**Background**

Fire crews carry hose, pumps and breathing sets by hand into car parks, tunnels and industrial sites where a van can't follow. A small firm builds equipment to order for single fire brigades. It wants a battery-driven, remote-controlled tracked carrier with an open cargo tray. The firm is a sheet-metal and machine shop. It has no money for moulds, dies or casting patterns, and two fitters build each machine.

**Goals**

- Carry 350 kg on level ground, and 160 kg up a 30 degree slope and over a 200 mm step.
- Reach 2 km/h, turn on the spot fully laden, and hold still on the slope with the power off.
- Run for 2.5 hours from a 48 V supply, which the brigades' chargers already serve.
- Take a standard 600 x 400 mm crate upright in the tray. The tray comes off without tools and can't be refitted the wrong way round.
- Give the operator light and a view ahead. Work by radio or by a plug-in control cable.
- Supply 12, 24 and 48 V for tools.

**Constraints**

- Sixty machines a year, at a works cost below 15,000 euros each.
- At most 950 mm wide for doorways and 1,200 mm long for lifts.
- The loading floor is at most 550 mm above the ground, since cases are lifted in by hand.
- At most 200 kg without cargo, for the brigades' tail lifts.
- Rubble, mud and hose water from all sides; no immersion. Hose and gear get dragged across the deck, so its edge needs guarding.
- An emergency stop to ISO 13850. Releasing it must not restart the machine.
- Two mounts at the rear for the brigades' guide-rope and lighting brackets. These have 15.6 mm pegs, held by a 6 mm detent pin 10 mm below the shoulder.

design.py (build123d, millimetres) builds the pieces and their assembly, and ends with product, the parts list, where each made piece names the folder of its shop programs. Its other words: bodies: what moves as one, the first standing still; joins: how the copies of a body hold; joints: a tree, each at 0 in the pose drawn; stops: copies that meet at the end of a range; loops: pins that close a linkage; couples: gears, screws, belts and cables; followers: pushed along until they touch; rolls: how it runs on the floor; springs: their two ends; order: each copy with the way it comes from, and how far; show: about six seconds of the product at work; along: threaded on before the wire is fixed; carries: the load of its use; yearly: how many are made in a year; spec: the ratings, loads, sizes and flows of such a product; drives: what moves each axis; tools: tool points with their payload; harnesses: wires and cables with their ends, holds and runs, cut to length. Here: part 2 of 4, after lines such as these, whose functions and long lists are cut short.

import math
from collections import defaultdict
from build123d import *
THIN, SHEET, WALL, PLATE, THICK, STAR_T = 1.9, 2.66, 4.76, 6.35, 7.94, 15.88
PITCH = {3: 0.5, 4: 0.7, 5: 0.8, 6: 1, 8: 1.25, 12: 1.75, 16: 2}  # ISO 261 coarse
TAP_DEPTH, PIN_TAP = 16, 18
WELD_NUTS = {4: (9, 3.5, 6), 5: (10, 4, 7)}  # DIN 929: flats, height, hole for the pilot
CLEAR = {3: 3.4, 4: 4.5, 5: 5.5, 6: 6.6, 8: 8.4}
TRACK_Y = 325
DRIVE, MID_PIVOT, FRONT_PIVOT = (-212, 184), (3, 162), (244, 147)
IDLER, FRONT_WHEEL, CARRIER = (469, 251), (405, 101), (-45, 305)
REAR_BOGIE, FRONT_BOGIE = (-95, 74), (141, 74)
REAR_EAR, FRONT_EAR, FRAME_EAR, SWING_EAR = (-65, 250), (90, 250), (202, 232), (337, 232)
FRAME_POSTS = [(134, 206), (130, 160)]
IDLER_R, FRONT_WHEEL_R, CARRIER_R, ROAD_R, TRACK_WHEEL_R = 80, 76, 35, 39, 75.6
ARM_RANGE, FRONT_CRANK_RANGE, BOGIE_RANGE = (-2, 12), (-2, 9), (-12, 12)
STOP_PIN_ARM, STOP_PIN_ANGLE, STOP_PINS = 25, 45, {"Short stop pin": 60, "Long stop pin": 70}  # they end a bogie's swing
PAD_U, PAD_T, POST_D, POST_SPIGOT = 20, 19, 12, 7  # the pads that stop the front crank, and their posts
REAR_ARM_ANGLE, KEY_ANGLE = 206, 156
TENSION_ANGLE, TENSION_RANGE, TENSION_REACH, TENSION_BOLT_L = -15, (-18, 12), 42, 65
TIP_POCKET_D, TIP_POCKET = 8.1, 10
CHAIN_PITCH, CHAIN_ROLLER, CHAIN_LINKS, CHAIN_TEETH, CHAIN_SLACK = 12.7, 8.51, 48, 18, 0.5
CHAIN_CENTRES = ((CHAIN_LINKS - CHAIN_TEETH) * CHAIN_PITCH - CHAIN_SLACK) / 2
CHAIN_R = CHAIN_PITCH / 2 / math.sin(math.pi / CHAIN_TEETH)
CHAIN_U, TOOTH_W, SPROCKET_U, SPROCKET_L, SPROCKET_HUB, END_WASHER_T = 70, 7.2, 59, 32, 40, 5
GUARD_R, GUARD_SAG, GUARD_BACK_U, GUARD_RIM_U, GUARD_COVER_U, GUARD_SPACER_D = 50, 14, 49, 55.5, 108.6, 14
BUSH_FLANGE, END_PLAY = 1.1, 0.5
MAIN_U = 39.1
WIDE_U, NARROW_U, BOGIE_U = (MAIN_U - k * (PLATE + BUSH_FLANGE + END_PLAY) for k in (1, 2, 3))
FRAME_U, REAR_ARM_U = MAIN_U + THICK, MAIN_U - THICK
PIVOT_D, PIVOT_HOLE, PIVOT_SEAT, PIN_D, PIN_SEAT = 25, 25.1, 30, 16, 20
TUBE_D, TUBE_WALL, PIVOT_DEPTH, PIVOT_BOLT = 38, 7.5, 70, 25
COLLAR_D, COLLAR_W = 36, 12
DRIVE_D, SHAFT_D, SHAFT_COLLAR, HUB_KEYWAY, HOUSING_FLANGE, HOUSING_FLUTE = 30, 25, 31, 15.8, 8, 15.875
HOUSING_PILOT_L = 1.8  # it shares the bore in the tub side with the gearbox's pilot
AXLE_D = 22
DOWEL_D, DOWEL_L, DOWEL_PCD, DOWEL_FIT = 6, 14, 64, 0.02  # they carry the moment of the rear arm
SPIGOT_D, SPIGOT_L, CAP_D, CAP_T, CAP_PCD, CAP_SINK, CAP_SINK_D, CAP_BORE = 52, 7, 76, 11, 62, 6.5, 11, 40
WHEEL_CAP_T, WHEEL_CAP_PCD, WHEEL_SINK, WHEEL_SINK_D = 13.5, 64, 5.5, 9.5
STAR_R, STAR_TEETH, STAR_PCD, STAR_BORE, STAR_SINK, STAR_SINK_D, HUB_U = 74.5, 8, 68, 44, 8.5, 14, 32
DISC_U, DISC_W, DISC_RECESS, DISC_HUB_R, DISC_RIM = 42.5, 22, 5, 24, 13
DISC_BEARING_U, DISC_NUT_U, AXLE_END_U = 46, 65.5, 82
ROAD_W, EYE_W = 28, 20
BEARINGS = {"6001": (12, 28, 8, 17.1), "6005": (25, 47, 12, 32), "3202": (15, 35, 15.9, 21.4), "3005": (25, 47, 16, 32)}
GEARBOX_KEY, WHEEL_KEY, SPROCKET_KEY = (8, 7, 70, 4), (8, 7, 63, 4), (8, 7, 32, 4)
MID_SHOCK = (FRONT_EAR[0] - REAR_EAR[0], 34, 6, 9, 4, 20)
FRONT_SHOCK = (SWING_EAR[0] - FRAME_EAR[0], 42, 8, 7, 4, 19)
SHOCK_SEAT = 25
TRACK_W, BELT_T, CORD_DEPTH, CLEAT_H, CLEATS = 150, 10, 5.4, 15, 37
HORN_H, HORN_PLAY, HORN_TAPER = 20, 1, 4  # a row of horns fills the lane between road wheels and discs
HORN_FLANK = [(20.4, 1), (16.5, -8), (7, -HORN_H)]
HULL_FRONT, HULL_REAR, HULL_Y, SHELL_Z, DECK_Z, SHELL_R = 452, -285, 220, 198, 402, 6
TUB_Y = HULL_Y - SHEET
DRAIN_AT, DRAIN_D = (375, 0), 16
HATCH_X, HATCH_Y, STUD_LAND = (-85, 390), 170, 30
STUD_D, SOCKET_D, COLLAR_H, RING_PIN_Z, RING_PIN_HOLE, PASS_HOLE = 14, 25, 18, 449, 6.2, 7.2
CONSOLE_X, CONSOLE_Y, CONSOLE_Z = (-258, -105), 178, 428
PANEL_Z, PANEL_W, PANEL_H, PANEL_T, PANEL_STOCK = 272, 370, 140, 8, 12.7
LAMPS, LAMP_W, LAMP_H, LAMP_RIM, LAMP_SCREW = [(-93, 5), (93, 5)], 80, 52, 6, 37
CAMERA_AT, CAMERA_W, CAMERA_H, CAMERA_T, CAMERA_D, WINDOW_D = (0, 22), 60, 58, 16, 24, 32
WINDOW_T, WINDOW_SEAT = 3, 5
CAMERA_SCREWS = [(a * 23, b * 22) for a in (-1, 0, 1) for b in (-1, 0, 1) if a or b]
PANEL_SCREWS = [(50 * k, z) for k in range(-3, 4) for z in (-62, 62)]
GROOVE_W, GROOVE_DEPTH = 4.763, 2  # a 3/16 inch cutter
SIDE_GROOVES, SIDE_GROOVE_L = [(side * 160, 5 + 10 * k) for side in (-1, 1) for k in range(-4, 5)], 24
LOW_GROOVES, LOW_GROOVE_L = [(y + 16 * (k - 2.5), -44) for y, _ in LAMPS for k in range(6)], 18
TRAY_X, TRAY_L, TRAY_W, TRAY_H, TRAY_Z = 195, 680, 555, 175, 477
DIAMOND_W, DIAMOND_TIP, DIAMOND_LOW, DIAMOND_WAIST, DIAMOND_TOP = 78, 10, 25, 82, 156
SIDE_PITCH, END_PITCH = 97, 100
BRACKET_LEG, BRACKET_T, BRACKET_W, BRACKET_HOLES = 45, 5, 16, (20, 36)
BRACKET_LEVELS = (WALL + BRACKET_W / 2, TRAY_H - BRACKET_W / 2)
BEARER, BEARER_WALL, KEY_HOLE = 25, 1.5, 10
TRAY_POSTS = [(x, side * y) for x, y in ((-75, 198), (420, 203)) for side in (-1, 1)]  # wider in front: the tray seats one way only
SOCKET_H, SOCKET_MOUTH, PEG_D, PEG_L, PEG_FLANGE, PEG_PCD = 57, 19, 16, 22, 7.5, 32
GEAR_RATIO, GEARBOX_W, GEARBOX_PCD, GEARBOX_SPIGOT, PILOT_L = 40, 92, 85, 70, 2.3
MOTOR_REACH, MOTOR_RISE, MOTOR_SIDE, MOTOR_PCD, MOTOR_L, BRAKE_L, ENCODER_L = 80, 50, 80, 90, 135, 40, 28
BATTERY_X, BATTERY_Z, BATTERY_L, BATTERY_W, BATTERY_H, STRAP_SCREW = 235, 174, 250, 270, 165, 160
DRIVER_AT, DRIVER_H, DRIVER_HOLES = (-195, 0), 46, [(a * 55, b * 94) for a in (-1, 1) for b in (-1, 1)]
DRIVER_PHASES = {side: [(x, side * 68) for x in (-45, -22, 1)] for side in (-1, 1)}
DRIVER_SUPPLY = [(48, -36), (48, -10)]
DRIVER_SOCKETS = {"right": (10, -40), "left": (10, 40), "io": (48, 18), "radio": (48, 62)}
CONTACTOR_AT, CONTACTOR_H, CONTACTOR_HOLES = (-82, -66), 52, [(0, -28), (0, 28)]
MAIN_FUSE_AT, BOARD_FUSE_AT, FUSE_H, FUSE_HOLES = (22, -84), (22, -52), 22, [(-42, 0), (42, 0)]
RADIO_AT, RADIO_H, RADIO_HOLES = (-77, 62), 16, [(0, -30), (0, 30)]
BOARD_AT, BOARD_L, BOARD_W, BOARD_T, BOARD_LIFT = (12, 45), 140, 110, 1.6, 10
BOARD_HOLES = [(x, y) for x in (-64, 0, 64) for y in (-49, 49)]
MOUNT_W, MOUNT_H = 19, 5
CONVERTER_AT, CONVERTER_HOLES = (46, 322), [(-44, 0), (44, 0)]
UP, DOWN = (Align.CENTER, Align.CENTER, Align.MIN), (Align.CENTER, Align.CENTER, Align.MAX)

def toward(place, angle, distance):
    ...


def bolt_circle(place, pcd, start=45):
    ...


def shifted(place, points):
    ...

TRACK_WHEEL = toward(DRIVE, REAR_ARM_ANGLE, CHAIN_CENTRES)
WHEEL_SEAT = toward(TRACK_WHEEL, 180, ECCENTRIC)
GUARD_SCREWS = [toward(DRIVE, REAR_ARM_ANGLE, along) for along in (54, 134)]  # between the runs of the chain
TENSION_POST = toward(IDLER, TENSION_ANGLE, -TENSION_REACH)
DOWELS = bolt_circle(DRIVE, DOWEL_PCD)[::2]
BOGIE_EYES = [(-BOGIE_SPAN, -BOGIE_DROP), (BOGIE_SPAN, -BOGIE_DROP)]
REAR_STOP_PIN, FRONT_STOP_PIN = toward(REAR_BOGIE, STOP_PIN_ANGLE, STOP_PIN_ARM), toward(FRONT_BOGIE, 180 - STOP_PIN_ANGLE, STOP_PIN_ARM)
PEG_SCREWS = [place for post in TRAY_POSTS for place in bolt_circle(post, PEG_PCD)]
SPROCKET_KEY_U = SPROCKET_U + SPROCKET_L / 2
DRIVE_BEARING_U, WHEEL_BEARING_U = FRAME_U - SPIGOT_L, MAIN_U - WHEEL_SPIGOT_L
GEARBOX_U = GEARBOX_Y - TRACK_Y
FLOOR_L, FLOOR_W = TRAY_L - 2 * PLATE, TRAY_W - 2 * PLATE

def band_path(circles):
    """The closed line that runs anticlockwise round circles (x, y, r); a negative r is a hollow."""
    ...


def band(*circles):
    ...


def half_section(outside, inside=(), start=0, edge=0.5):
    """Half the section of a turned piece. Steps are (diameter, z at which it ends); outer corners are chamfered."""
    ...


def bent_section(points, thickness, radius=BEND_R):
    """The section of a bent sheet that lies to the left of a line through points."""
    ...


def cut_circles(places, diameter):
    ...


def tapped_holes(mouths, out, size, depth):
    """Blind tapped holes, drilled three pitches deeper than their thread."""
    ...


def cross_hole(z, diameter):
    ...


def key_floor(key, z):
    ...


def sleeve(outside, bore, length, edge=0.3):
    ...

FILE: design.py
# ---------------------------------------------------------------- lamp panel

def make_lamp_panel():
    half, top = PANEL_W / 2, PANEL_H / 2
    with BuildPart() as panel:
        with BuildSketch():
            Polygon((-half, -top), (half, -top), (half, top - 12), (half - 25, top), (25 - half, top), (-half, top - 12), align=None)
            fillet(vertices(), 6)
        extrude(amount=PANEL_T)
        with BuildSketch():
            with Locations(*LAMPS):
                RectangleRounded(LAMP_W + 2 * LAMP_RIM, LAMP_H + 2 * LAMP_RIM, 8)
        extrude(amount=PANEL_STOCK)
        with BuildSketch():
            with Locations(*LAMPS):
                RectangleRounded(LAMP_W, LAMP_H, 4)
        extrude(amount=PANEL_STOCK, mode=Mode.SUBTRACT)
        with BuildSketch(Plane.XY.offset(PANEL_T)):
            with Locations(*SIDE_GROOVES):
                SlotOverall(SIDE_GROOVE_L, GROOVE_W)
            with Locations(*LOW_GROOVES):
                SlotOverall(LOW_GROOVE_L, GROOVE_W, rotation=90)
        extrude(amount=-GROOVE_DEPTH, mode=Mode.SUBTRACT)
        lamp_screws = [(y, z + end * LAMP_SCREW) for y, z in LAMPS for end in (-1, 1)]
        for places, diameter in ((PANEL_SCREWS, CLEAR[4]), (lamp_screws, 4), (shifted(CAMERA_AT, CAMERA_SCREWS), 3), ([CAMERA_AT], CAMERA_D + 2)):
            with Locations(*places):
                Hole(diameter / 2)
    return panel.part


def camera_plate(thickness, bore):
    with BuildPart() as plate:
        with BuildSketch():
            RectangleRounded(CAMERA_W, CAMERA_H, 6)
            cut_circles([(0, 0)], bore)
            cut_circles(CAMERA_SCREWS, CLEAR[3])
        extrude(amount=thickness)
    return plate.part


def make_camera_housing():
    with BuildPart() as housing:
        add(camera_plate(CAMERA_T, CAMERA_D + 0.5))
        with Locations((0, 0, CAMERA_T)):
            Hole(WINDOW_D / 2 + 0.25, WINDOW_SEAT)  # takes the camera's flange and the window
    return housing.part


def make_camera_bezel():
    return camera_plate(SHEET, 26)


def make_camera_window():
    with BuildPart() as window:
        Cylinder(WINDOW_D / 2, WINDOW_T, align=UP)
    return window.part


# ---------------------------------------------------------------- tray

def tray_wall(length, inside, openings, pitch):
    waist, tip = DIAMOND_W / 2, DIAMOND_TIP / 2
    upper = [(waist, DIAMOND_WAIST), (tip, DIAMOND_TOP), (-tip, DIAMOND_TOP), (-waist, DIAMOND_WAIST)]
    with BuildPart() as wall:
        with BuildSketch():
            Rectangle(length, TRAY_H, align=(Align.CENTER, Align.MIN))
            Polygon(*upper, align=None, mode=Mode.SUBTRACT)
            with Locations(*[(end * k * pitch, 0) for k in range(1, openings // 2 + 1) for end in (-1, 1)]):
                Polygon(*upper, (-tip, DIAMOND_LOW), (tip, DIAMOND_LOW), align=None, mode=Mode.SUBTRACT)
            fillet(vertices(), 1.5)
            corners = [(end * (inside / 2 - hole), z) for end in (-1, 1) for hole in BRACKET_HOLES for z in BRACKET_LEVELS]
            cut_circles(corners + [(0, WALL + hole) for hole in BRACKET_HOLES], CLEAR[5])
        extrude(amount=PLATE)
    return wall.part


def make_tray_side_wall():
    return tray_wall(TRAY_L, FLOOR_L, 7, SIDE_PITCH)


def make_tray_end_wall():
    return tray_wall(FLOOR_W, FLOOR_W, 5, END_PITCH)


FLOOR_SCREWS = [place for hole in BRACKET_HOLES for end in (-1, 1)
                for place in ((end * (FLOOR_L / 2 - hole), 0), (0, end * (FLOOR_W / 2 - hole)))]


def make_tray_floor():
    with BuildPart() as floor:
        with BuildSketch():
            RectangleRounded(FLOOR_L, FLOOR_W, 1.5)
            cut_circles(FLOOR_SCREWS, CLEAR[5])
            cut_circles(shifted((-TRAY_X, 0), TRAY_POSTS), CLEAR[8])
            cut_circles(shifted((-TRAY_X, 0), PEG_SCREWS), 4)
        extrude(amount=WALL)
    return floor.part


def make_tray_bracket():
    with BuildPart() as bracket:
        with BuildSketch():
            Rectangle(BRACKET_LEG, BRACKET_T, align=Align.MIN)
            Rectangle(BRACKET_T, BRACKET_LEG, align=Align.MIN)
        extrude(amount=BRACKET_W / 2, both=True)
        for hole in BRACKET_HOLES:
            with Locations(Plane((hole, 0, 0), z_dir=(0, -1, 0)), Plane((0, hole, 0), z_dir=(-1, 0, 0))):
                Hole(2.5, BRACKET_T)
    return bracket.part


def bearer(start, end, screws):
    """Square tube along x, with screw holes in its top and key holes below them."""
    with BuildPart() as tube:
        with BuildSketch(Plane.YZ.offset(start)):
            RectangleRounded(BEARER, BEARER, 2)
            RectangleRounded(BEARER - 2 * BEARER_WALL, BEARER - 2 * BEARER_WALL, 0.5, mode=Mode.SUBTRACT)
        extrude(amount=end - start)
        with Locations(*[(x, 0) for x in screws]):
            Cylinder(CLEAR[5] / 2, BEARER, align=UP, mode=Mode.SUBTRACT)
            Cylinder(KEY_HOLE / 2, BEARER, align=DOWN, mode=Mode.SUBTRACT)
    return tube.part


def make_cross_bearer():
    return bearer(-TRAY_W / 2, TRAY_W / 2, [end * (FLOOR_W / 2 - hole) for end in (-1, 1) for hole in BRACKET_HOLES])


def make_long_bearer():
    return bearer(BEARER / 2, TRAY_L / 2, [FLOOR_L / 2 - hole for hole in BRACKET_HOLES])


def make_tray_peg():
    top, land = TRAY_Z - DECK_Z - SOCKET_H, (PEG_D - 0.4) / 2
    with BuildPart() as peg:
        revolve(half_section([(24, top - PEG_FLANGE), (40, top)]), Axis.Z)
        with BuildSketch(Plane.XZ):  # a short land and a long taper: it finds its socket, and leaves it askew
            Polygon((0, 0), (0, -PEG_L), (3, -PEG_L), (6.5, -16), (land, -5), (land, 0), align=None)
        revolve(axis=Axis.Z)
        tapped_holes([(0, 0, top)], (0, 0, 1), 8, TAP_DEPTH)
        cross_hole(RING_PIN_Z - DECK_Z - SOCKET_H, PASS_HOLE)
        with Locations(*bolt_circle((0, 0), PEG_PCD)):
            Hole(CLEAR[4] / 2)
    return peg.part


def make_distribution_board():
    with BuildPart() as board:
        with BuildSketch():
            RectangleRounded(BOARD_L, BOARD_W, 3)
            cut_circles(BOARD_HOLES, 3.2)
        extrude(amount=BOARD_T)
    return board.part


# ---------------------------------------------------------------- bought: standard parts

CAP_HEAD = {3: (5.5, 2.5), 4: (7, 3), 5: (8.5, 4), 6: (10, 5), 8: (13, 6)}  # ISO 4762: head, key
BUTTON_HEAD = {3: (5.7, 2), 4: (7.6, 2.5), 5: (9.5, 3), 6: (10.5, 4), 8: (14, 5)}  # ISO 7380: head, key
NUT_PILOT_L, PIN_SCREW_L = 0.6, 16


def hexagon(across_flats, z):
    return Face(Wire.make_polygon([(*toward((0, 0), 60 * k, across_flats / math.sqrt(3)), z) for k in range(6)]))


def make_cap_screw(size, length):
    head, key = CAP_HEAD[size]
    with BuildPart() as screw:
        Cylinder(head / 2, size, align=UP)
        chamfer(screw.edges().sort_by(Axis.Z)[-1], 0.08 * size)
        Cylinder(size / 2, length, align=DOWN)
        extrude(hexagon(key, size), -0.55 * size, mode=Mode.SUBTRACT)
    return screw.part


def make_button_screw(size, length):
    (head, key), high = BUTTON_HEAD[size], 0.55 * size
    with BuildPart() as screw:
        with BuildSketch(Plane.XZ):
            with BuildLine():
                rim, crown = (head / 2, 0.15 * high), (0.62 * key, high)
                Polyline(crown, (0, high), (0, -length), (size / 2, -length), (size / 2, 0), (head / 2, 0), rim)
                RadiusArc(rim, crown, -0.55 * head)
            make_face()
        revolve(axis=Axis.Z)
        extrude(hexagon(key, high), -0.6 * high, mode=Mode.SUBTRACT)
    return screw.part


def make_pin_screw():
    """ISO 7380-2 M8, with a flange."""
    with BuildPart() as screw:
        add(make_button_screw(8, PIN_SCREW_L))
        Cylinder(8.9, 1.5, align=UP)
    return screw.part


def hex_head(across_flats, high):
    with BuildPart() as head:
        extrude(hexagon(across_flats, 0), high)
        Cone(across_flats / 2 + 1.7 * high, across_flats / 2 - 0.1, high, align=UP, mode=Mode.INTERSECT)
    return head.part


def make_hex_bolt(length):
    """ISO 4017 M8."""
    with BuildPart() as bolt:
        add(hex_head(13, 5.3))
        Cylinder(4, length, align=DOWN)
    return bolt.part


def make_flange_bolt():
    """DIN 6921 M5 x 12."""
    with BuildPart() as bolt:
        add(hex_head(8, 5.4))
        Cylinder(5.9, 1.2, align=UP)
        Cylinder(2.5, 12, align=DOWN)
    return bolt.part


def make_lock_nut(size):
    """ISO 7040."""
    flats, high, collar = {8: (13, 6.8, 9.2), 12: (18, 10.8, 14.4)}[size]
    with BuildPart() as nut:
        add(hex_head(flats, high))
        with Locations((0, 0, high)):
            Cone(0.47 * flats, 0.4 * flats, collar - high, align=UP)
        Hole(size / 2)
    return nut.part


def make_panel_nut(size, flats):
    with BuildPart() as nut:
        extrude(hexagon(flats, 0), -3)
        Hole(size / 2)
    return nut.part


def make_set_screw():
    with BuildPart() as screw:
        Cylinder(3, 8, align=DOWN)
        extrude(hexagon(3, 0), -3, mode=Mode.SUBTRACT)
    return screw.part


def make_drain_plug():
    with BuildPart() as plug:
        revolve(half_section([(DRAIN_D + 6, 0), (DRAIN_D, SHEET), (DRAIN_D + 2, SHEET + 2.5)], start=-2, edge=0.8), Axis.Z)
    return plug.part


def make_standoff():
    """M3, male and female, 5.5 across flats."""
    with BuildPart() as standoff:
        Cylinder(3.245, BOARD_LIFT, align=UP)
        chamfer(standoff.edges().filter_by(GeomType.CIRCLE), 0.44)
        extrude(Rot(0, 0, 30) * hexagon(5.5, 0), BOARD_LIFT, mode=Mode.INTERSECT)
        with Locations((0, 0, BOARD_LIFT)):
            Hole(1.5, 6)
        revolve(half_section([(3, -0.75), (2.35, 0)], start=-6, edge=0), Axis.Z)
        chamfer(standoff.edges().group_by(Axis.Z)[0], 0.3)
    return standoff.part


def make_tie_mount():
    with BuildPart() as mount:
        Box(MOUNT_W, MOUNT_W, 2, align=UP)
        Box(9, 6, MOUNT_H, align=UP)
        with Locations((0, 0, 2)):
            Box(5, 6, 1.7, align=UP, mode=Mode.SUBTRACT)
    return mount.part


def make_key(form, key):
    with BuildPart() as bar:
        with BuildSketch():
            (SlotOverall if form == "A" else Rectangle)(key[2], key[0])
        extrude(amount=key[1])
    return bar.part


def make_dowel(length):
    with BuildPart() as dowel:
        revolve(half_section([(DOWEL_D, length)], edge=0.6), Axis.Z)
    return dowel.part


def make_weld_nut(size):
    flats, high, pilot = WELD_NUTS[size]
    with BuildPart() as nut:
        extrude(hexagon(flats, 0), high - NUT_PILOT_L)
        Cylinder(pilot / 2 - 0.05, NUT_PILOT_L, align=DOWN)
        Hole(size / 2)
    return nut.part


def make_inner_ring(number):
    bore, _, width, race = BEARINGS[number]
    return sleeve(race, bore, width, 0)


def make_outer_ring(number):
    _, outside, width, race = BEARINGS[number]
    return sleeve(outside, race + 0.6, width, 0)


def make_circlip():
    """DIN 472 35 x 1.5, sprung into its groove."""
    with BuildPart() as ring:
        with BuildSketch():
            Circle(18.5)
            cut_circles([(0, -0.7)], 31.6)
            with Locations((-5.9, -14.4), (5.9, -14.4)):
                Circle(2.6)
                Circle(1.25, mode=Mode.SUBTRACT)
            Rectangle(6.8, 20, align=(Align.CENTER, Align.MAX), mode=Mode.SUBTRACT)
        extrude(amount=1.5)
    return ring.part


def make_shaft_seal():
    """DIN 3760 A 30 x 40 x 7."""
    with BuildPart() as seal:
        with BuildSketch(Plane.XZ):
            Polygon((16, 0), (19.5, 0), (20, 0.7), (20, 6.3), (19.5, 7), (18.5, 7), (18.5, 2), (17, 2), (17, 6.6), (16, 6.6), (15, 5),
                    (16, 2), align=None)
        revolve(axis=Axis.Z)
    return seal.part


def make_ring_pin():
    with BuildPart() as pin:
        revolve(half_section([(6, 0), (10, 2)], start=-SOCKET_D - 7), Axis.Z)
        Box(3.5, 5, 10, align=UP)
        cross_hole(7.25, 2.5)
        with Locations((2.3, 0, -SOCKET_D - 1.25)):
            Sphere(1.25)
    return pin.part


def make_pin_ring():
    with BuildPart() as ring:
        with Locations((0, 11.75, 7.25)):
            Torus(11.75, 0.75)
    return ring.part


# ---------------------------------------------------------------- bought: running gear

def track_circles(out):
    """The wheels that bend the track, grown by out."""
    return [(*place, radius + out) for place, radius in
            ((IDLER, IDLER_R), (CARRIER, CARRIER_R), (TRACK_WHEEL, TRACK_WHEEL_R), (FRONT_WHEEL, FRONT_WHEEL_R))]


def cleat_places():
    """One place a pitch on the track's inner face, with y pointing out."""
    cord, places = band_path(track_circles(CORD_DEPTH)), []
    in_mesh = cord.param_at_point(toward(TRACK_WHEEL, KEY_ANGLE + 360 / STAR_TEETH, TRACK_WHEEL_R + CORD_DEPTH))
    for k in range(CLEATS):
        along = (in_mesh + k / CLEATS) % 1
        way = cord.tangent_at(along)
        places.append(Location(Plane(cord.position_at(along) + way.rotate(Axis.Z, 90) * CORD_DEPTH, -way, (0, 0, 1))))
    return places


def make_track():
    top, half = BELT_T + CLEAT_H, TRACK_W / 2
    with BuildPart() as cleat:
        with BuildSketch():
            Polygon((-13, 6), (13, 6), (5.5, top), (-5.5, top), align=None)
        extrude(amount=half - 1, both=True)
        with BuildSketch(Plane.YZ):
            Polygon((6, -half), (BELT_T + 2, -half), (top, 22 - half), (top, half - 22), (BELT_T + 2, half), (6, half), align=None)
        extrude(amount=20, both=True, mode=Mode.INTERSECT)
        with BuildSketch():
            Polygon((-21, 4), (21, 4), (16, top), (-16, top), align=None)
        extrude(amount=13, both=True)
    row, wide = (DISC_U + ROAD_W / 2) / 2, (DISC_U - ROAD_W / 2) / 2 - HORN_PLAY
    with BuildPart() as horn:
        with BuildSketch():
            Polygon(*[(-x, y) for x, y in HORN_FLANK], *HORN_FLANK[::-1], align=None)
        extrude(amount=wide, both=True)
        with BuildSketch(Plane.YZ):
            Polygon((1, -wide), (1, wide), (-HORN_H, wide - HORN_TAPER), (-HORN_H, HORN_TAPER - wide), align=None)
        extrude(amount=25, both=True, mode=Mode.INTERSECT)
    with BuildPart() as track:
        with BuildSketch():
            add(band(*track_circles(BELT_T)))
            add(band(*track_circles(0)), mode=Mode.SUBTRACT)
        extrude(amount=half, both=True)
        with Locations(*cleat_places()):
            add(cleat.part)
            with Locations((0, 0, -row), (0, 0, row)):
                add(horn.part)
        split(bisect_by=Plane.XZ.offset(-0.02), keep=Keep.BOTTOM)  # the cleats flatten on the floor
    return track.part


def make_chain_sprocket():
    tip, root, half, middle = CHAIN_R + 2.6, CHAIN_R - 3.7, TOOTH_W / 2, CHAIN_U - SPROCKET_U
    with BuildPart() as sprocket:
        with BuildSketch(Plane.XZ):
            with Locations((0, middle)):
                Polygon((SHAFT_D / 2, -half), (root, -half), (tip, 1.6 - half), (tip, half - 1.6), (root, half), (SHAFT_D / 2, half), align=None)
        revolve(axis=Axis.Z)
        revolve(half_section([(SPROCKET_HUB, SPROCKET_L)], [(SHAFT_D, SPROCKET_L)]), Axis.Z)
        with BuildSketch():
            with PolarLocations(CHAIN_R, CHAIN_TEETH):
                add(band((0, 0, 0.51 * CHAIN_ROLLER), (4, 0, 6.2)))
        extrude(amount=SPROCKET_L, mode=Mode.SUBTRACT)
        with Locations((HUB_KEYWAY / 2, 0)):
            Box(HUB_KEYWAY, SPROCKET_KEY[0], SPROCKET_L, align=UP, mode=Mode.SUBTRACT)
    return sprocket.part


def make_chain():
    """Closed round two sprockets, one at the origin and one along x. The slack hangs in the upper run, toward y."""
    run, wrap = (CHAIN_LINKS - CHAIN_TEETH) // 2, CHAIN_TEETH // 2
    sag = math.sqrt(3 * CHAIN_CENTRES * CHAIN_SLACK / 8)
    pins = [Vector(k * CHAIN_CENTRES / run, -CHAIN_R) for k in range(run)]
    pins += [Vector(*toward((CHAIN_CENTRES, 0), 180 * k / wrap - 90, CHAIN_R)) for k in range(wrap)]
    pins += [Vector(CHAIN_CENTRES, 0) - pin for pin in pins]
    pins[:run] = [pin + Vector(0, sag * math.sin(math.pi * k / run)) for k, pin in enumerate(pins[:run])]
    links = [Location(Plane((a + b) / 2, b - a, (0, 0, 1))) for a, b in zip(pins, pins[1:] + pins[:1])]
    half = CHAIN_PITCH / 2
    plate = band((-half, 0, 5.8), (0, -11, -6.4), (half, 0, 5.8), (0, 11, -6.4))
    with BuildPart() as chain:
        for places, faces in ((links[::2], (-6, 4)), (links[1::2], (-9, 7))):
            with BuildSketch(*[Plane.XY.offset(z) for z in faces]):
                with Locations(*places):
                    add(plate)
            extrude(amount=2)
        with Locations(*pins):
            Cylinder(CHAIN_ROLLER / 2, 14)  # roller and sealing rings
            Cylinder(2.25, 20.5)
    return chain.part


def shock_eye(z):
    with Locations(Plane((0, 0, z), z_dir=(0, 1, 0))):
        Cylinder(13, EYE_W)
        Cylinder(PIN_D / 2, EYE_W, mode=Mode.SUBTRACT)


def piston_place(shock):
    return SHOCK_SEAT + 12 + shock[5]


def make_shock_body(shock):
    _, spring, wire, _, rebound, bump = shock
    piston, barrel = piston_place(shock), spring - 2 * wire - 2
    end = piston + 6 + rebound
    with BuildPart() as body:
        revolve(half_section([(16, SHOCK_SEAT - 7), (spring + 2, SHOCK_SEAT), (barrel, end + 10)],
                             [(0, piston - bump), (15.1, end), (8.1, end + 10)], 9, 0), Axis.Z)
        with Locations((0, 0, SHOCK_SEAT)):
            with PolarLocations(spring / 2 + 1.5, 12):
                Cylinder(2, 7, align=DOWN, mode=Mode.SUBTRACT)  # notches of the preload ring
        shock_eye(0)
    return body.part


def make_shock_rod(shock):
    length, spring, piston = shock[0], shock[1], piston_place(shock)
    seat = length - SHOCK_SEAT
    with BuildPart() as rod:
        revolve(half_section([(15, piston + 6), (8, seat), (spring, seat + 4), (16, length - 9)], start=piston, edge=0), Axis.Z)
        shock_eye(length)
    return rod.part


def make_shock_spring(shock):
    length, spring, wire, turns = shock[:4]
    high = length - 2 * SHOCK_SEAT - wire
    with BuildPart() as coil:
        with BuildLine():
            path = Helix(high / turns, high, (spring - wire) / 2, center=(0, 0, SHOCK_SEAT + wire / 2))
        with BuildSketch(Plane(path @ 0, z_dir=path % 0)):
            Circle(wire / 2)
        sweep(path=path, is_frenet=True)
    return coil.part


# ---------------------------------------------------------------- bought: drives

MOTOR_FACE = Plane((MOTOR_REACH, MOTOR_RISE, 0), x_dir=(0, 1, 0), z_dir=(1, 0, 0))  # in the gearbox's frame
PHASE_OUTLET, BRAKE_OUTLET, ENCODER_OUTLET = 100, MOTOR_L + 26, MOTOR_L + BRAKE_L + 14


def make_gearbox_case():
    half = GEARBOX_W / 2
    with BuildPart() as case:
        with BuildSketch():
            with Locations((0, 12)):
                RectangleRounded(120, 144, 14)
        extrude(amount=half - 6, both=True)
        Cylinder(52, GEARBOX_W)
        Cylinder(GEARBOX_SPIGOT / 2 - 0.03, GEARBOX_W + 2 * PILOT_L)
        with Locations(*[(0, 84, z) for z in range(-30, 31, 12)]):
            Box(90, 8, 6, mode=Mode.SUBTRACT)  # cooling ribs
        with BuildSketch(MOTOR_FACE):
            RectangleRounded(MOTOR_SIDE, MOTOR_SIDE - 2, 6)
        extrude(amount=-22)
        Hole(20.1)
        with Locations(*[(*place, end * half) for end in (-1, 1) for place in bolt_circle((0, 0), GEARBOX_PCD)]):
            Hole(4, 16)
        Cylinder(42, 24, mode=Mode.SUBTRACT)
        with Locations(MOTOR_FACE):
            Hole(35, 4)
            Hole(15.1, 130)
            with Locations((0, 0, -40)):
                Cylinder(18.1, 10.1, mode=Mode.SUBTRACT)
            with Locations(*bolt_circle((0, 0), MOTOR_PCD)):
                Hole(3, 16)
    return case.part


def make_gearbox_output():
    half = GEARBOX_W / 2
    with BuildPart() as output:
        revolve(half_section([(40, -11.9), (80, 11.9), (40, half)], [(25, half)], -half), Axis.Z)
        with Locations((7.9, 0)):
            Box(15.8, GEARBOX_KEY[0], GEARBOX_W, mode=Mode.SUBTRACT)
    return output.part


def make_gearbox_input():
    with BuildPart() as pinion:
        revolve(half_section([(30, -115), (19, -45), (36, -35), (30, -5)], [(0, -37), (19, -5)], -129.9), Axis.Z)
        with Locations((6.1, 0, -5)):
            Box(12.2, 6, 32, align=DOWN, mode=Mode.SUBTRACT)
    return pinion.part


def make_motor_stator():
    """80 square servo flange: spigot 70, four holes on 90."""
    with BuildPart() as stator:
        with BuildSketch():
            RectangleRounded(MOTOR_SIDE, MOTOR_SIDE, 6)
            cut_circles(bolt_circle((0, 0), MOTOR_PCD), CLEAR[6])
        extrude(amount=8)
        with BuildSketch():
            Rectangle(MOTOR_SIDE, MOTOR_SIDE)
            with GridLocations(MOTOR_SIDE, MOTOR_SIDE, 2, 2):
                RectangleRounded(30, 30, 6, mode=Mode.SUBTRACT)
        extrude(amount=MOTOR_L)
        Cylinder(34.97, 3, align=DOWN)
        revolve(half_section([(19.2, 20), (45, MOTOR_L - 15), (14.2, MOTOR_L)], start=-3, edge=0), Axis.Z, mode=Mode.SUBTRACT)
        with Locations(Plane((MOTOR_SIDE / 2, 0, PHASE_OUTLET + 12), z_dir=(1, 0, 0))):
            Box(24, 24, 14, align=UP)  # lead outlet
    return stator.part


def make_motor_rotor():
    with BuildPart() as rotor:
        disc = MOTOR_L + 6
        revolve(half_section([(19, 20.1), (44, MOTOR_L - 15.1), (14, disc), (58, disc + 6), (14, MOTOR_L + BRAKE_L), (8, MOTOR_L + BRAKE_L + 15)],
                             start=-35, edge=0), Axis.Z)
        with Locations((9, 0, -19)):
            Box(6, 6, 25)
    return rotor.part


def make_motor_brake():
    with BuildPart() as brake:
        revolve(half_section([(72, MOTOR_L + BRAKE_L)], [(60, MOTOR_L + 12.2), (15, MOTOR_L + BRAKE_L)], MOTOR_L), Axis.Z)
        with Locations(Plane((32, 0, BRAKE_OUTLET), z_dir=(1, 0, 0))):
            Cylinder(6, 8, align=UP)
    return brake.part


def make_motor_encoder():
    start = MOTOR_L + BRAKE_L
    with BuildPart() as encoder:
        revolve(half_section([(58, start + ENCODER_L)], [(16, start + 1), (8.2, start + 16), (0, start + ENCODER_L)], start), Axis.Z)
        with Locations(Plane((25, 0, ENCODER_OUTLET), z_dir=(1, 0, 0))):
            Cylinder(6, 8, align=UP)
    return encoder.part


# ---------------------------------------------------------------- bought: electrics

def studs(places, z, size):
    """Terminal studs on their pads, with room for two lugs under each nut."""
    nut = Pos(0, 0, PAD_H + 2 * LUG_T) * hex_head(2 * size - 2, 0.8 * size)
    with Locations(*[(*place, z) for place in places]):
        Cylinder(size + 1, PAD_H, align=UP)
        Cylinder(size / 2, 13, align=UP)
        add(nut)


def footed_case(foot, case, holes):
    """A case (length, width, height) on a foot 4 thick with holes for M4."""
    with BuildPart() as unit:
        with BuildSketch():
            RectangleRounded(*foot, 3)
            cut_circles(holes, CLEAR[4])
        extrude(amount=4)
        with BuildSketch():
            RectangleRounded(case[0], case[1], 3)
        extrude(amount=case[2])
    return unit.part


BATTERY_STUDS, CHARGE_PORT, SOCKET_RISE, PAD_H, LUG_T = [(-105, -84), (-105, -24)], (-105, 100), 7, 3, 1.2
FUSE_STUDS, CONTACTOR_STUDS = [(20, 0), (-20, 0)], [(12, 0), (-12, 0)]
RADIO_SOCKETS = {"aerial": (6, -14), "control": (6, 13), "driver": (-7, -14), "camera": (-7, 13)}
ISOLATOR_STUDS, ISOLATOR_DEPTH = [(0, -12), (0, 12)], 40


def make_battery():
    with BuildPart() as battery:
        Box(BATTERY_L, BATTERY_W, BATTERY_H, align=UP)
        fillet(battery.edges().filter_by(Axis.X), 6)
        studs(BATTERY_STUDS, BATTERY_H, 6)
        with Locations((*CHARGE_PORT, BATTERY_H)):
            Box(12, 22, SOCKET_RISE, align=UP)
        handle = [(-85, 0), (-62, 0), (-48, 30), (48, 30), (62, 0), (85, 0)]
        extrude(Plane.YZ * bent_section(shifted((0, BATTERY_H), handle), 3), 12.5, both=True)
    return battery.part


def make_motor_driver():
    with BuildPart() as driver:
        add(footed_case((130, 200), (130, 176, DRIVER_H), DRIVER_HOLES))
        with Locations(*[(end * 65, 0, z) for end in (-1, 1) for z in range(10, 40, 7)]):
            Box(8, 180, 3.5, mode=Mode.SUBTRACT)
        studs(DRIVER_PHASES[-1] + DRIVER_PHASES[1], DRIVER_H, 5)
        studs(DRIVER_SUPPLY, DRIVER_H, 6)
        with Locations(*[(*place, DRIVER_H) for place in DRIVER_SOCKETS.values()]):
            Box(10, 17, SOCKET_RISE, align=UP)
    return driver.part


def make_contactor():
    with BuildPart() as contactor:
        add(footed_case((30, 68), (46, 44, CONTACTOR_H), CONTACTOR_HOLES))
        studs(CONTACTOR_STUDS, CONTACTOR_H, 6)
        with Locations((0, 0, CONTACTOR_H)):
            Box(2, 20, 12, align=UP)  # barrier
    return contactor.part


def make_fuse_holder():
    with BuildPart() as fuse:
        add(footed_case((96, 28), (66, 28, FUSE_H), FUSE_HOLES))
        studs(FUSE_STUDS, FUSE_H, 6)
        with Locations((0, 0, FUSE_H)):
            Box(16, 12, 8, align=UP)
    return fuse.part


def make_radio():
    with BuildPart() as radio:
        add(footed_case((28, 72), (28, 45, RADIO_H), RADIO_HOLES))
        with Locations(*[(*place, RADIO_H) for place in RADIO_SOCKETS.values()]):
            Box(8, 11, SOCKET_RISE, align=UP)
    return radio.part


def make_converter():
    with BuildPart() as converter:
        add(footed_case((100, 30), (74, 70, 30), CONVERTER_HOLES))
        with Locations(*[(x, 0, 30) for x in range(-28, 29, 8)]):
            Box(4, 70, 12, mode=Mode.SUBTRACT)
    return converter.part


def make_lamp_body():
    with BuildPart() as lamp:
        with BuildSketch():
            RectangleRounded(LAMP_W - 1, LAMP_H - 1, 4)
        extrude(amount=6)
        with BuildSketch():
            RectangleRounded(LAMP_W + 6, 2 * LAMP_SCREW + 12, 6)
            cut_circles([(0, -LAMP_SCREW), (0, LAMP_SCREW)], CLEAR[4])
        extrude(amount=-3)
        Box(LAMP_W - 4, LAMP_H, 30, align=DOWN)  # heat sink
        with Locations(*[(x, 0, -30) for x in (-30, -21, -12, 12, 21, 30)]):
            Box(4, LAMP_H, 20, mode=Mode.SUBTRACT)
        with Locations((0, 0, -4)):
            with GridLocations(25, 24, 3, 2):
                Cone(4, 11.5, 10, align=UP, mode=Mode.SUBTRACT)
                Cylinder(2.2, 2, align=UP)
    return lamp.part


def make_lamp_lens():
    with BuildPart() as lens:
        with BuildSketch(Plane.XY.offset(6)):
            RectangleRounded(LAMP_W - 1, LAMP_H - 1, 4)
        extrude(amount=2)
    return lens.part


def make_camera():
    with BuildPart() as camera:
        revolve(half_section([(CAMERA_D, 0), (WINDOW_D, 2)], [(0, -3), (10, -1), (18, 2)], -36), Axis.Z)
    return camera.part


def make_stop_button():
    with BuildPart() as button:
        revolve(half_section([(22, 0), (29.5, 11)], start=-13), Axis.Z)
    return button.part


def make_stop_head():
    with BuildPart() as head:
        revolve(half_section([(18, 15), (40, 31)], start=11, edge=0), Axis.Z)
        fillet(head.edges().sort_by(Axis.Z)[-1], 5)
    return head.part


def make_stop_contacts():
    with BuildPart() as contacts:
        with Locations((0, 0, -13)):
            Box(29.5, 29.5, 6, align=DOWN)
            Box(38, 20, 34, align=DOWN)
    return contacts.part


def make_isolator():
    with BuildPart() as isolator:
        revolve(half_section([(46, -THIN), (22, 12), (8, 22)], start=-ISOLATOR_DEPTH), Axis.Z)
        with Locations(Rot(0, 180, 0)):
            studs(ISOLATOR_STUDS, ISOLATOR_DEPTH, 6)
    return isolator.part


def make_isolator_knob():
    with BuildPart() as knob:
        revolve(half_section([(42, 30)], start=12, edge=2), Axis.Z)
        Cylinder(4, 23, align=UP, mode=Mode.SUBTRACT)
        with PolarLocations(23, 8):
            Cylinder(4, 30, align=UP, mode=Mode.SUBTRACT)
    return knob.part


def make_start_button():
    with BuildPart() as button:
        revolve(half_section([(17, -16), (19, 0), (22, 2), (14.5, 2.6)], start=-30), Axis.Z)
    return button.part


def make_outlet(contacts):
    with BuildPart() as outlet:
        revolve(half_section([(13, -12), (16, 0), (20, 2.5), (16, 10)], start=-16), Axis.Z)
        with Locations(*[(*toward((0, 0), 360 * (k + 0.5) / contacts, 3.8), 10) for k in range(contacts)]):
            Hole(0.8, 8)
        with Locations((8, 0, 10)):
            Box(3, 2.5, 7, align=DOWN, mode=Mode.SUBTRACT)  # keyway
    return outlet.part


def make_outlet_cap():
    with BuildPart() as cap:
        revolve(half_section([(19, 12)], [(15.7, 10), (0, 12)], start=3), Axis.Z)
    return cap.part


def make_aerial():
    with BuildPart() as aerial:
        revolve(half_section([(12, 0), (22, 35)], start=-12), Axis.Z)
    return aerial.part


# ---------------------------------------------------------------- where each copy goes, and in what order

PLACES, BODIES = defaultdict(list), defaultdict(list, hull=[])
JOINS, JOINTS, STOPS, LOOPS, COUPLES, FOLLOWERS, SPRINGS, DRIVES, ORDER = ([] for _ in range(9))
ABOVE, BELOW, AHEAD, BEHIND = (0, 0, 1), (0, 0, -1), (1, 0, 0), (-1, 0, 0)


def at(origin, z_dir=ABOVE, x_dir=None):
    return Location(Plane(origin, x_dir or ((0, 1, 0) if z_dir[0] else (1, 0, 0)), z_dir))


def fit(piece, place, body="hull"):
    """Places one more copy of a piece, and gives its name."""
    PLACES[piece].append(place)
    BODIES[body].append(f"{piece}-{len(PLACES[piece])}")
    return BODIES[body][-1]


def join(first, second, how):
    JOINS.append([first, second, how])


def bed(first, second):
    join(first, second, "glue")  # screwed down on a film of sealant that peels off again


def put(copies, way=None, travel=30):
    step = {"put": [copies] if isinstance(copies, str) else list(copies)}
    return {**step, "from": list(way), "travel": travel} if way else step


def group(name, steps):
    ORDER.append({"group": name, "steps": steps})
    return "@" + name


def weld_nuts(size, host, places, facing):
    nuts = [fit(f"Weld nut M{size}", at(place, facing)) for place in places]
    for nut in nuts:
        join(nut, host, "weld")
    return put(nuts, facing)


def joint(name, on, place, axis=(0, 1, 0), kind="hinge", **more):
    JOINTS.append({"name": name, "type": kind, "on": on, "moves": name, "at": list(place), "axis": list(axis), **more})
    return name

class Side:
    """The drive and running gear of one side. An end is -1 toward the hull and 1 away from it."""

    def __init__(self, name, sign):
        self.name, self.sign, self.free_wheels = name, sign, []

    def point(self, place, u=0):
        return (place[0], self.sign * (TRACK_Y + u), place[1])

    def way(self, end=1):
        return (0, self.sign * end, 0)

    def axial(self, place, u=0, end=1, spin=0):
        """For a round piece that starts u from the middle plane, toward that end."""
        x, z = toward((0, 0), spin, 1)
        return at(self.point(place, end * u), self.way(end), (x, 0, z))

    def layer(self, u, thickness, end, place=(0, 0), spin=0):
        """For a plate that is drawn in side view."""
        x, z = toward((0, 0), spin, 1)
        return at(max(self.point(place, end * u), self.point(place, end * (u + thickness))), (0, -1, 0), (x, 0, z))

    def pin_screws(self, places, u, end, body):
        return put([fit("Pin screw", self.axial(place, u, end), body) for place in places], self.way(end))

    def bearing(self, number, place, shaft_body, seat, seat_body):
        """The outer ring is pressed into its seat; the inner ring slides onto its shaft."""
        rings = [fit(f"Inner ring {number}", place, shaft_body), fit(f"Outer ring {number}", place, seat_body)]
        join(rings[1], seat, "press")
        return rings

    def bushed_plate(self, piece, bush, pivot, u, end, body, place=(0, 0), turn=Location()):
        plate = fit(piece, self.layer(u, PLATE, end, place) * turn, body)
        bush = fit(bush, self.axial(pivot, u + PLATE, end), body)
        join(bush, plate, "press")
        return plate, group(f"{plate} bushed", [put(plate), put(bush, self.way(end))])

    def road_wheel(self, name, place, length, bogie):
        body = joint(name, bogie, self.point(place))
        wheel, axle = fit("Road wheel", self.axial(place), body), fit(f"{length} road axle", self.axial(place), bogie)
        steps = [put(wheel), put(axle, self.way(), 60)]
        for end in (-1, 1):
            rings = self.bearing("6001", self.axial(place, ROAD_W / 2 - BEARINGS["6001"][2], end), bogie, wheel, body)
            steps += [put(rings, self.way(end)), put(fit(f"{length} road spacer", self.axial(place, ROAD_W / 2, end), bogie), self.way(end))]
        self.free_wheels.append((body, wheel))
        return group(name, steps)

    def bogie(self, which, pivot, u, length, crank, leg):
        """Its stop pin swings across the slot in the crank's leg; for the front leg, the plates are turned over."""
        body = joint(f"{self.name} {which} bogie", crank, self.point(pivot), range=BOGIE_RANGE, holds_by="load",
                     after={f"{self.name} {end} crank": 6 for end in ("front", "rear")})
        eyes, out = shifted(pivot, BOGIE_EYES), self.way()
        place, turn = (FRONT_STOP_PIN, at((0, 0, PLATE), BELOW, BEHIND)) if which == "front" else (REAR_STOP_PIN, Location())
        wheels = [self.road_wheel(f"{self.name} {which} road wheel {k}", eye, length, body) for k, eye in enumerate(eyes, 1)]
        plates, (inner, outer) = zip(*(self.bushed_plate("Bogie plate", "Bogie bush", pivot, u, end, body, pivot, turn) for end in (-1, 1)))
        pin = fit(f"{length} stop pin", self.axial(place, -STOP_PINS[f"{length} stop pin"] / 2), body)
        JOINS.extend([pin, plate, "press"] for plate in plates)
        STOPS.extend({"joint": body, "at": end, "between": [pin, leg]} for end in BOGIE_RANGE)
        return group(body, [put(inner), *[put(wheel, out) for wheel in wheels], put(outer, out),
                            *[self.pin_screws(eyes, u + PLATE, end, body) for end in (-1, 1)], put(pin, out, 70)])

    def shock(self, kind, sizes, ring_eye, ring_body, rod_eye, rod_body):
        """The preload ring is at the front. Gives the step that slides the shock onto its pins."""
        place, name = at(self.point(ring_eye), BEHIND, ABOVE), f"{self.name} {kind.lower()} shock"
        length, *_, rebound, bump = sizes
        body, rod = joint(name, ring_body, self.point(ring_eye)), name + " rod"
        JOINTS.append({"name": rod, "type": "slide", "on": body, "moves": rod, "at": self.point(rod_eye), "axis": AHEAD, "range": [-rebound, bump]})
        LOOPS.append({"between": [rod, rod_body], "at": self.point(rod_eye), "axis": [0, 1, 0]})
        copies = [fit(f"{kind} shock body", place, body), fit(f"{kind} shock rod", place, rod), fit(f"{kind} shock spring", place, body)]
        STOPS.extend({"joint": rod, "at": end, "between": copies[:2]} for end in (-rebound, bump))
        SPRINGS.append({"copy": copies[2], "from": [body, self.point(toward(ring_eye, 180, SHOCK_SEAT))],
                        "to": [rod, self.point(toward(rod_eye, 0, SHOCK_SEAT))]})
        return put(copies, self.way(), 70)

    def shock_spacer(self, width, place, end, body):
        return fit(f"{width} shock spacer", self.axial(place, EYE_W / 2 + END_PLAY, end), body)

    def cranks(self, pad):
        """Two bell cranks, one inside the other, with their bogies and the shock between their ears."""
        out = self.way()
        front, rear = f"{self.name} front crank", f"{self.name} rear crank"
        for crank, other, axis, swing in ((front, rear, (0, -1, 0), FRONT_CRANK_RANGE), (rear, front, (0, 1, 0), ARM_RANGE)):
            joint(crank, "hull", self.point(MID_PIVOT), axis, range=swing, holds_by="load", after={other: 0})
        front_legs, front_plates = zip(*(self.bushed_plate("Front crank plate", "Pivot bush", MID_PIVOT, NARROW_U, end, front) for end in (-1, 1)))
        rear_legs, rear_plates = zip(*(self.bushed_plate("Rear crank plate", "Pivot bush", MID_PIVOT, WIDE_U, end, rear) for end in (-1, 1)))
        front_bogie = self.bogie("front", FRONT_BOGIE, BOGIE_U, "Short", front, front_legs[0])
        rear_bogie = self.bogie("rear", REAR_BOGIE, NARROW_U, "Long", rear, rear_legs[0])
        STOPS.extend({"joint": front, "at": end, "between": [front_legs[0], pad]} for end in FRONT_CRANK_RANGE)
        spacers = [[self.shock_spacer("Narrow", FRONT_EAR, end, front), self.shock_spacer("Wide", REAR_EAR, end, rear)] for end in (-1, 1)]
        front_pins, rear_pins = (FRONT_EAR, FRONT_BOGIE), (REAR_EAR, REAR_BOGIE)
        return group(f"{self.name} cranks", [
            put(rear_plates[0]), put(front_plates[0], out),
            put([fit("Wide pin", self.axial(place), rear) for place in rear_pins], out),
            put([fit("Narrow pin", self.axial(place), front) for place in front_pins], out),
            self.pin_screws(rear_pins, WIDE_U + PLATE, -1, rear), self.pin_screws(front_pins, NARROW_U + PLATE, -1, front),
            put(front_bogie, out, 70), put(rear_bogie, out, 80), put(spacers[0], out, 70),
            self.shock("Middle", MID_SHOCK, FRONT_EAR, front, REAR_EAR, rear), put(spacers[1], out),
            put(front_plates[1], out), self.pin_screws(front_pins, NARROW_U + PLATE, 1, front),
            put(rear_plates[1], out), self.pin_screws(rear_pins, WIDE_U + PLATE, 1, rear)])

    def disc(self, piece, place, end, carrier):
        """A disc with its bearing and circlip."""
        body = joint(f"{self.name} {'outer' if end > 0 else 'inner'} {piece.lower()}", carrier, self.point(place, end * DISC_BEARING_U))
        disc = fit(piece, self.axial(place, DISC_U, end), body)
        rings = self.bearing("3202", self.axial(place, DISC_BEARING_U, end), carrier, disc, body)
        clip = fit("Circlip", self.axial(place, DISC_BEARING_U - 1.55, end), body)
        join(clip, disc, "snap")
        self.free_wheels.append((body, disc))
        return group(body, [put(disc), put(rings, self.way(-end)), put(clip, self.way(-end))])

    def wheel_nut(self, place, end, body):
        washer = fit("Dust washer", self.axial(place, DISC_BEARING_U + BEARINGS["3202"][2], end), body)
        return [put(washer, self.way(end)), put(fit("Wheel nut", self.axial(place, DISC_NUT_U, end), body), self.way(end))]

    def swing_arm(self):
        out = self.way()
        arm = joint(f"{self.name} swing arm", "hull", self.point(FRONT_PIVOT), (0, -1, 0), range=ARM_RANGE, holds_by="load")
        slide, screw, (x, z) = f"{self.name} tensioner", f"{self.name} tension bolt", toward((0, 0), TENSION_ANGLE, 1)
        head, back = self.point(toward(IDLER, TENSION_ANGLE, TIP_POCKET - AXLE_D / 2 - TENSION_BOLT_L)), (-x, 0, -z)
        (_, inner), (_, outer) = (self.bushed_plate("Swing plate", "Pivot bush", FRONT_PIVOT, WIDE_U, end, arm) for end in (-1, 1))
        front_axle = fit("Front axle", self.axial(FRONT_WHEEL), arm)
        idler_axle = fit("Idler axle", self.axial(IDLER, spin=TENSION_ANGLE), slide)
        # A socket reaches the bolt from behind, over the shock. Its tip pushes the axle forward; the wheel nuts then clamp the axle.
        # The slots end the axle's travel. The bolt itself can be screwed right out; a nylon patch locks its thread
        bolt = fit("Tension bolt", at(head, back), screw)
        joint(screw, arm, head, (x, 0, z), kind="screw", pitch=PITCH[8], range=[end * 360 / PITCH[8] for end in TENSION_RANGE])
        joint(slide, arm, self.point(IDLER), (x, 0, z), kind="slide", range=TENSION_RANGE)
        FOLLOWERS.append({"joint": slide, "between": [idler_axle, bolt], "toward": -1})  # the track pulls it back, not a spring
        steps = [put(inner),
                 put([front_axle, idler_axle, fit("Wide pin", self.axial(SWING_EAR), arm),
                      fit("Tension post", self.axial(TENSION_POST, spin=TENSION_ANGLE), arm)], out, 60),
                 put(self.shock_spacer("Wide", SWING_EAR, -1, arm), out, 70),
                 self.shock("Front", FRONT_SHOCK, SWING_EAR, arm, FRAME_EAR, "hull"),
                 put(self.shock_spacer("Wide", SWING_EAR, 1, arm), out),
                 put(fit("Swing sleeve", self.axial(FRONT_PIVOT), arm), out), put(outer, out, 60),
                 *[self.pin_screws((SWING_EAR, TENSION_POST), WIDE_U + PLATE, end, arm) for end in (-1, 1)], put(bolt, back, 90)]
        for end in (-1, 1):
            spacers = [fit("Disc spacer", self.axial(place, WIDE_U + PLATE, end), body) for place, body in ((FRONT_WHEEL, arm), (IDLER, slide))]
            steps += [put(spacers, self.way(end), 50), put(self.disc("Front wheel", FRONT_WHEEL, end, arm), self.way(end), 50),
                      *self.wheel_nut(FRONT_WHEEL, end, arm)]
        return group(arm, steps)

    def cap(self, piece, frame, shaft, u, end, shaft_body):
        cap = fit(piece, frame)
        rings = self.bearing("3005", self.axial(shaft, u, end), shaft_body, cap, "hull")
        return group(f"{cap} with bearing", [put(cap), put(rings, self.way(-end))])

    def key(self, piece, sizes, place, u, body):
        x, z = toward((0, 0), KEY_ANGLE, 1)
        return put(fit(piece, self.axial(place, spin=KEY_ANGLE) * Location(key_floor(sizes, u)), body), (x, 0, z), 10)

    def rear_arm(self):
        out, body = self.way(), joint(f"{self.name} track wheel", "hull", self.point(TRACK_WHEEL))
        self.wheel = fit("Track wheel", self.axial(TRACK_WHEEL, spin=KEY_ANGLE), body)
        steps, self.stars = [put(self.wheel)], []
        for end in (-1, 1):
            self.stars.append(fit("Drive star", self.axial(TRACK_WHEEL, ROAD_W / 2, end, KEY_ANGLE), body))
            screws = [fit("Star screw", self.axial(place, ROAD_W / 2 + STAR_T - STAR_SINK, end), body)
                      for place in bolt_circle(TRACK_WHEEL, STAR_PCD, KEY_ANGLE + 45)]
            steps += [put(self.stars[-1], self.way(end)), put(screws, self.way(end))]
        wheel, shaft = group(body, steps), fit("Wheel shaft", self.axial(TRACK_WHEEL, spin=KEY_ANGLE), body)
        plates = {end: fit("Rear arm plate", self.layer(REAR_ARM_U, THICK, end)) for end in (-1, 1)}
        dowels = {end: [fit("Dowel", self.axial(place, MAIN_U - DOWEL_L / 2, end)) for place in DOWELS] for end in (-1, 1)}
        JOINS.extend([dowel, plates[end], "press"] for end in (-1, 1) for dowel in dowels[end])
        caps = {end: [put(dowels[end], self.way(end)),
                      put(self.cap("Wheel cap", self.axial(WHEEL_SEAT, MAIN_U, end), TRACK_WHEEL, WHEEL_BEARING_U, end, body), self.way(end), 70),
                      put([fit("Cap screw", self.axial(place, MAIN_U + WHEEL_CAP_T - WHEEL_SINK, end))
                           for place in bolt_circle(WHEEL_SEAT, WHEEL_CAP_PCD)], self.way(end))] for end in (-1, 1)}
        inner, outer = (put(fit("Hub spacer", self.axial(TRACK_WHEEL, HUB_U, end), body), out, 130) for end in (-1, 1))
        return group(f"{self.name} rear arm", [
            put(plates[-1]), *caps[-1], put(shaft, self.way(-1), 150), inner, self.key("Wheel key", WHEEL_KEY, TRACK_WHEEL, 0, body),
            put(wheel, out, 130), outer, put(fit("Frame drum", self.axial(DRIVE)), out), put(plates[1], out, 70), *caps[1]])

    def drive(self):
        """The geared motor goes in from above; the housing with its shaft is pushed into it from outside."""
        out, shaft_body = self.way(), joint(f"{self.name} drive", "hull", self.point(DRIVE))
        frame = at(self.point(DRIVE, GEARBOX_U), (0, -1, 0))
        face = frame * Location(MOTOR_FACE)
        rotor_body = joint(f"{self.name} rotor", "hull", face.position, AHEAD)
        case, pinion = fit("Gearbox case", frame), fit("Gearbox input", face, rotor_body)
        output = fit("Gearbox output", self.axial(DRIVE, GEARBOX_U, spin=KEY_ANGLE), shaft_body)
        stator, rotor = fit("Motor stator", face), fit("Motor rotor", face, rotor_body)
        motor = group(f"{self.name} geared motor", [
            put([case, pinion, output]), put([stator, rotor, fit("Motor brake", face), fit("Motor encoder", face)], AHEAD, 50),
            put([fit("Motor screw", face * Pos(*place, 8)) for place in bolt_circle((0, 0), MOTOR_PCD)], AHEAD)])
        COUPLES.append({"follows": rotor_body, "drive": shaft_body, "ratio": GEAR_RATIO, "between": [pinion, output], "unit": True})
        DRIVES.append({"joint": shaft_body, "by": [stator, rotor], "rated": 110, "peak": 200, "speed": 3000 / GEAR_RATIO * 6, "brake": True})

        wall = TUB_Y - TRACK_Y
        housing, shaft = fit("Drive housing", self.axial(DRIVE, wall)), fit("Drive shaft", self.axial(DRIVE, spin=KEY_ANGLE), shaft_body)
        rings = self.bearing("6005", self.axial(DRIVE, wall - HOUSING_PILOT_L), shaft_body, housing, "hull")
        seal = fit("Shaft seal", self.axial(DRIVE, FRAME_U - SPIGOT_L + 0.5, -1))
        join(rings[0], shaft, "glue")  # retaining compound
        join(seal, housing, "press")
        bed(housing, self.tub_side)
        unit = group(f"{self.name} drive housing", [
            put(housing), put(rings, self.way(-1)), put(seal, out), put(shaft, out, 180),
            self.key("Gearbox key", GEARBOX_KEY, DRIVE, GEARBOX_U, shaft_body)])
        ORDER.extend([{"put": [motor], "path": [[0, -self.sign * 13, 0], [6, 0, 0], [0, 0, 300]]}, put(unit, out, 120),
                      put([fit("Housing screw", self.axial(place, wall + 8)) for place in bolt_circle(DRIVE, GEARBOX_PCD)], out)])

    def chain_sprocket(self, place, spacer, u, body):
        out, end = self.way(), SPROCKET_U + SPROCKET_L
        sprocket = fit("Chain sprocket", self.axial(place, SPROCKET_U, spin=KEY_ANGLE), body)
        ORDER.extend([put(fit(spacer, self.axial(place, u + BEARINGS["3005"][2]), body), out, 50),
                      self.key("Sprocket key", SPROCKET_KEY, place, SPROCKET_KEY_U, body), put(sprocket, out),
                      put(fit("End washer", self.axial(place, end), body), out), put(fit("End bolt", self.axial(place, end + END_WASHER_T), body), out)])
        return sprocket

    def frame_screws(self, end):
        return [self.pin_screws([FRAME_EAR], FRAME_U, end, "hull"),
                put([fit("Post screw", self.axial(place, FRAME_U, end)) for place in FRAME_POSTS], self.way(end))]

    def pivot_bolt(self, pivot):
        x, y, z = self.point(pivot, -FRAME_U - PIVOT_BOLT)
        return [put(fit("Pivot bolt", at((x, y, z + TUBE_D / 2))), ABOVE, 55), put(fit("Lock nut", at((x, y, z - TUBE_D / 2), BELOW)), BELOW)]

    def suspension(self):
        out, pads = self.way(), [fit("Crank stop", self.layer(PAD_U + 0.05, PAD_T, end)) for end in (-1, 1)]
        inner = group(f"{self.name} inner frame", [
            put(fit("Main plate", self.layer(MAIN_U, THICK, -1))), put(pads[0], out),
            put([fit("Frame pin", self.axial(FRAME_EAR)), *[fit("Frame post", self.axial(place)) for place in FRAME_POSTS]], out),
            *self.frame_screws(-1), put(self.shock_spacer("Frame", FRAME_EAR, -1, "hull"), out, 90)])
        cranks, swing_arm, rear_arm = self.cranks(pads[0]), self.swing_arm(), self.rear_arm()
        collar = self.axial(MID_PIVOT, FRAME_U, spin=270)
        ORDER.extend([
            put(fit("Mid shaft", self.axial(MID_PIVOT, spin=90)), out, 80), *self.pivot_bolt(MID_PIVOT),
            put(inner, out, 150), put(cranks, out, 120), put(swing_arm, out, 150), put(rear_arm, out, 150),
            put(self.shock_spacer("Frame", FRAME_EAR, 1, "hull"), out, 40), put(pads[1], out),
            put(fit("Main plate", self.layer(MAIN_U, THICK, 1)), out, 60), *self.frame_screws(1),
            put(fit("Thrust washer", self.axial(FRONT_PIVOT, FRAME_U)), out),
            put(fit("Front pin", self.axial(FRONT_PIVOT, spin=90)), out, 180), *self.pivot_bolt(FRONT_PIVOT),
            put(fit("Shaft collar", collar), out), put(fit("Set screw", collar * at((COLLAR_D / 2 - 0.03, 0, COLLAR_W / 2), AHEAD)), BELOW, 12),
            put(self.cap("Bearing cap", self.axial(DRIVE, FRAME_U), DRIVE, DRIVE_BEARING_U, 1, f"{self.name} drive"), out, 60),
            put([fit("Frame screw", self.axial(place, FRAME_U + CAP_T - CAP_SINK)) for place in bolt_circle(DRIVE, CAP_PCD, 0)], out, 120)])
        back = fit("Chain back plate", self.layer(GUARD_BACK_U, SHEET, 1))
        feet = [fit("Short guard spacer", self.axial(place, MAIN_U)) for place in GUARD_SCREWS]
        for foot in feet:
            join(foot, back, "weld")
        ORDER.append(put(group(f"{back} with spacers", [put(back), put(feet, self.way(-1))]), out, 60))
        driver = self.chain_sprocket(DRIVE, "Drive spacer", DRIVE_BEARING_U, f"{self.name} drive")
        driven = self.chain_sprocket(TRACK_WHEEL, "Wheel spacer", WHEEL_BEARING_U, f"{self.name} track wheel")
        chain = fit("Chain", self.layer(CHAIN_U, 0, 1, DRIVE, REAR_ARM_ANGLE))
        ORDER.append({"put": [chain], "in_place": "opened"})
        COUPLES.append({"follows": f"{self.name} track wheel", "drive": f"{self.name} drive", "between": [driven, driver], "belt": chain})

    def track(self):
        out, axle = self.way(), fit("Carrier axle", self.axial(CARRIER))
        inner, outer = (self.disc("Carrier roller", CARRIER, end, "hull") for end in (-1, 1))
        track = fit("Track", self.layer(0, 0, 1))
        ORDER.extend([put(axle, out), put(inner, out, 150), put(fit("Carrier sleeve", self.axial(CARRIER, -DISC_BEARING_U)), out, 140),
                      put(outer, out, 50), *self.wheel_nut(CARRIER, 1, "hull")])
        ORDER.append({"put": [track], "in_place": "threaded"})  # looped on from the side, slack while the idlers are off
        slide = f"{self.name} tensioner"
        for end in (-1, 1):
            steps = [put(self.disc("Idler wheel", IDLER, end, slide), out, 50), *self.wheel_nut(IDLER, end, slide)]
            between_hull_and_track = [[0, -self.sign * (AXLE_END_U - DISC_U + 0.5), 0], [200, 0, 0]]
            ORDER.extend(steps if end > 0 else [{"put": step["put"], "path": between_hull_and_track} for step in steps])
        # The stars drive the track, and the track drives every free wheel; each is coupled to one of the three
        for (body, wheel), driver in zip(self.free_wheels, [self.wheel] * 8 + self.stars):
            COUPLES.append({"follows": body, "drive": f"{self.name} track wheel", "between": [wheel, driver], "belt": track})

    def chain_cover(self):
        """It goes on last, and comes off with the track in place. Its screws hold the back plate too."""
        out, cover = self.way(), fit("Chain cover", self.layer(GUARD_COVER_U, SHEET, 1))
        welded = [fit("Chain cover rim", self.layer(GUARD_RIM_U, GUARD_COVER_U - GUARD_RIM_U, 1)),
                  *[fit("Long guard spacer", self.axial(place, GUARD_BACK_U + SHEET)) for place in GUARD_SCREWS]]
        for piece in welded:
            join(piece, cover, "weld")
        ORDER.append(put(group(f"{cover} with rim", [put(cover), put(welded, self.way(-1), 70)]), out, 70))
        ORDER.append(put([fit("Guard screw", self.axial(place, GUARD_COVER_U + SHEET)) for place in GUARD_SCREWS], out, 90))


MOTOR_X, MOTOR_Z, UNDER_DECK, INSIDE_FRONT = DRIVE[0] + MOTOR_REACH, DRIVE[1] + MOTOR_RISE, DECK_Z - WALL, HULL_FRONT - SHEET
MOTOR_TOP, DECK_STRIP = MOTOR_Z + MOTOR_SIDE / 2, (CONSOLE_X[1] - 7 + HATCH_X[0]) / 2
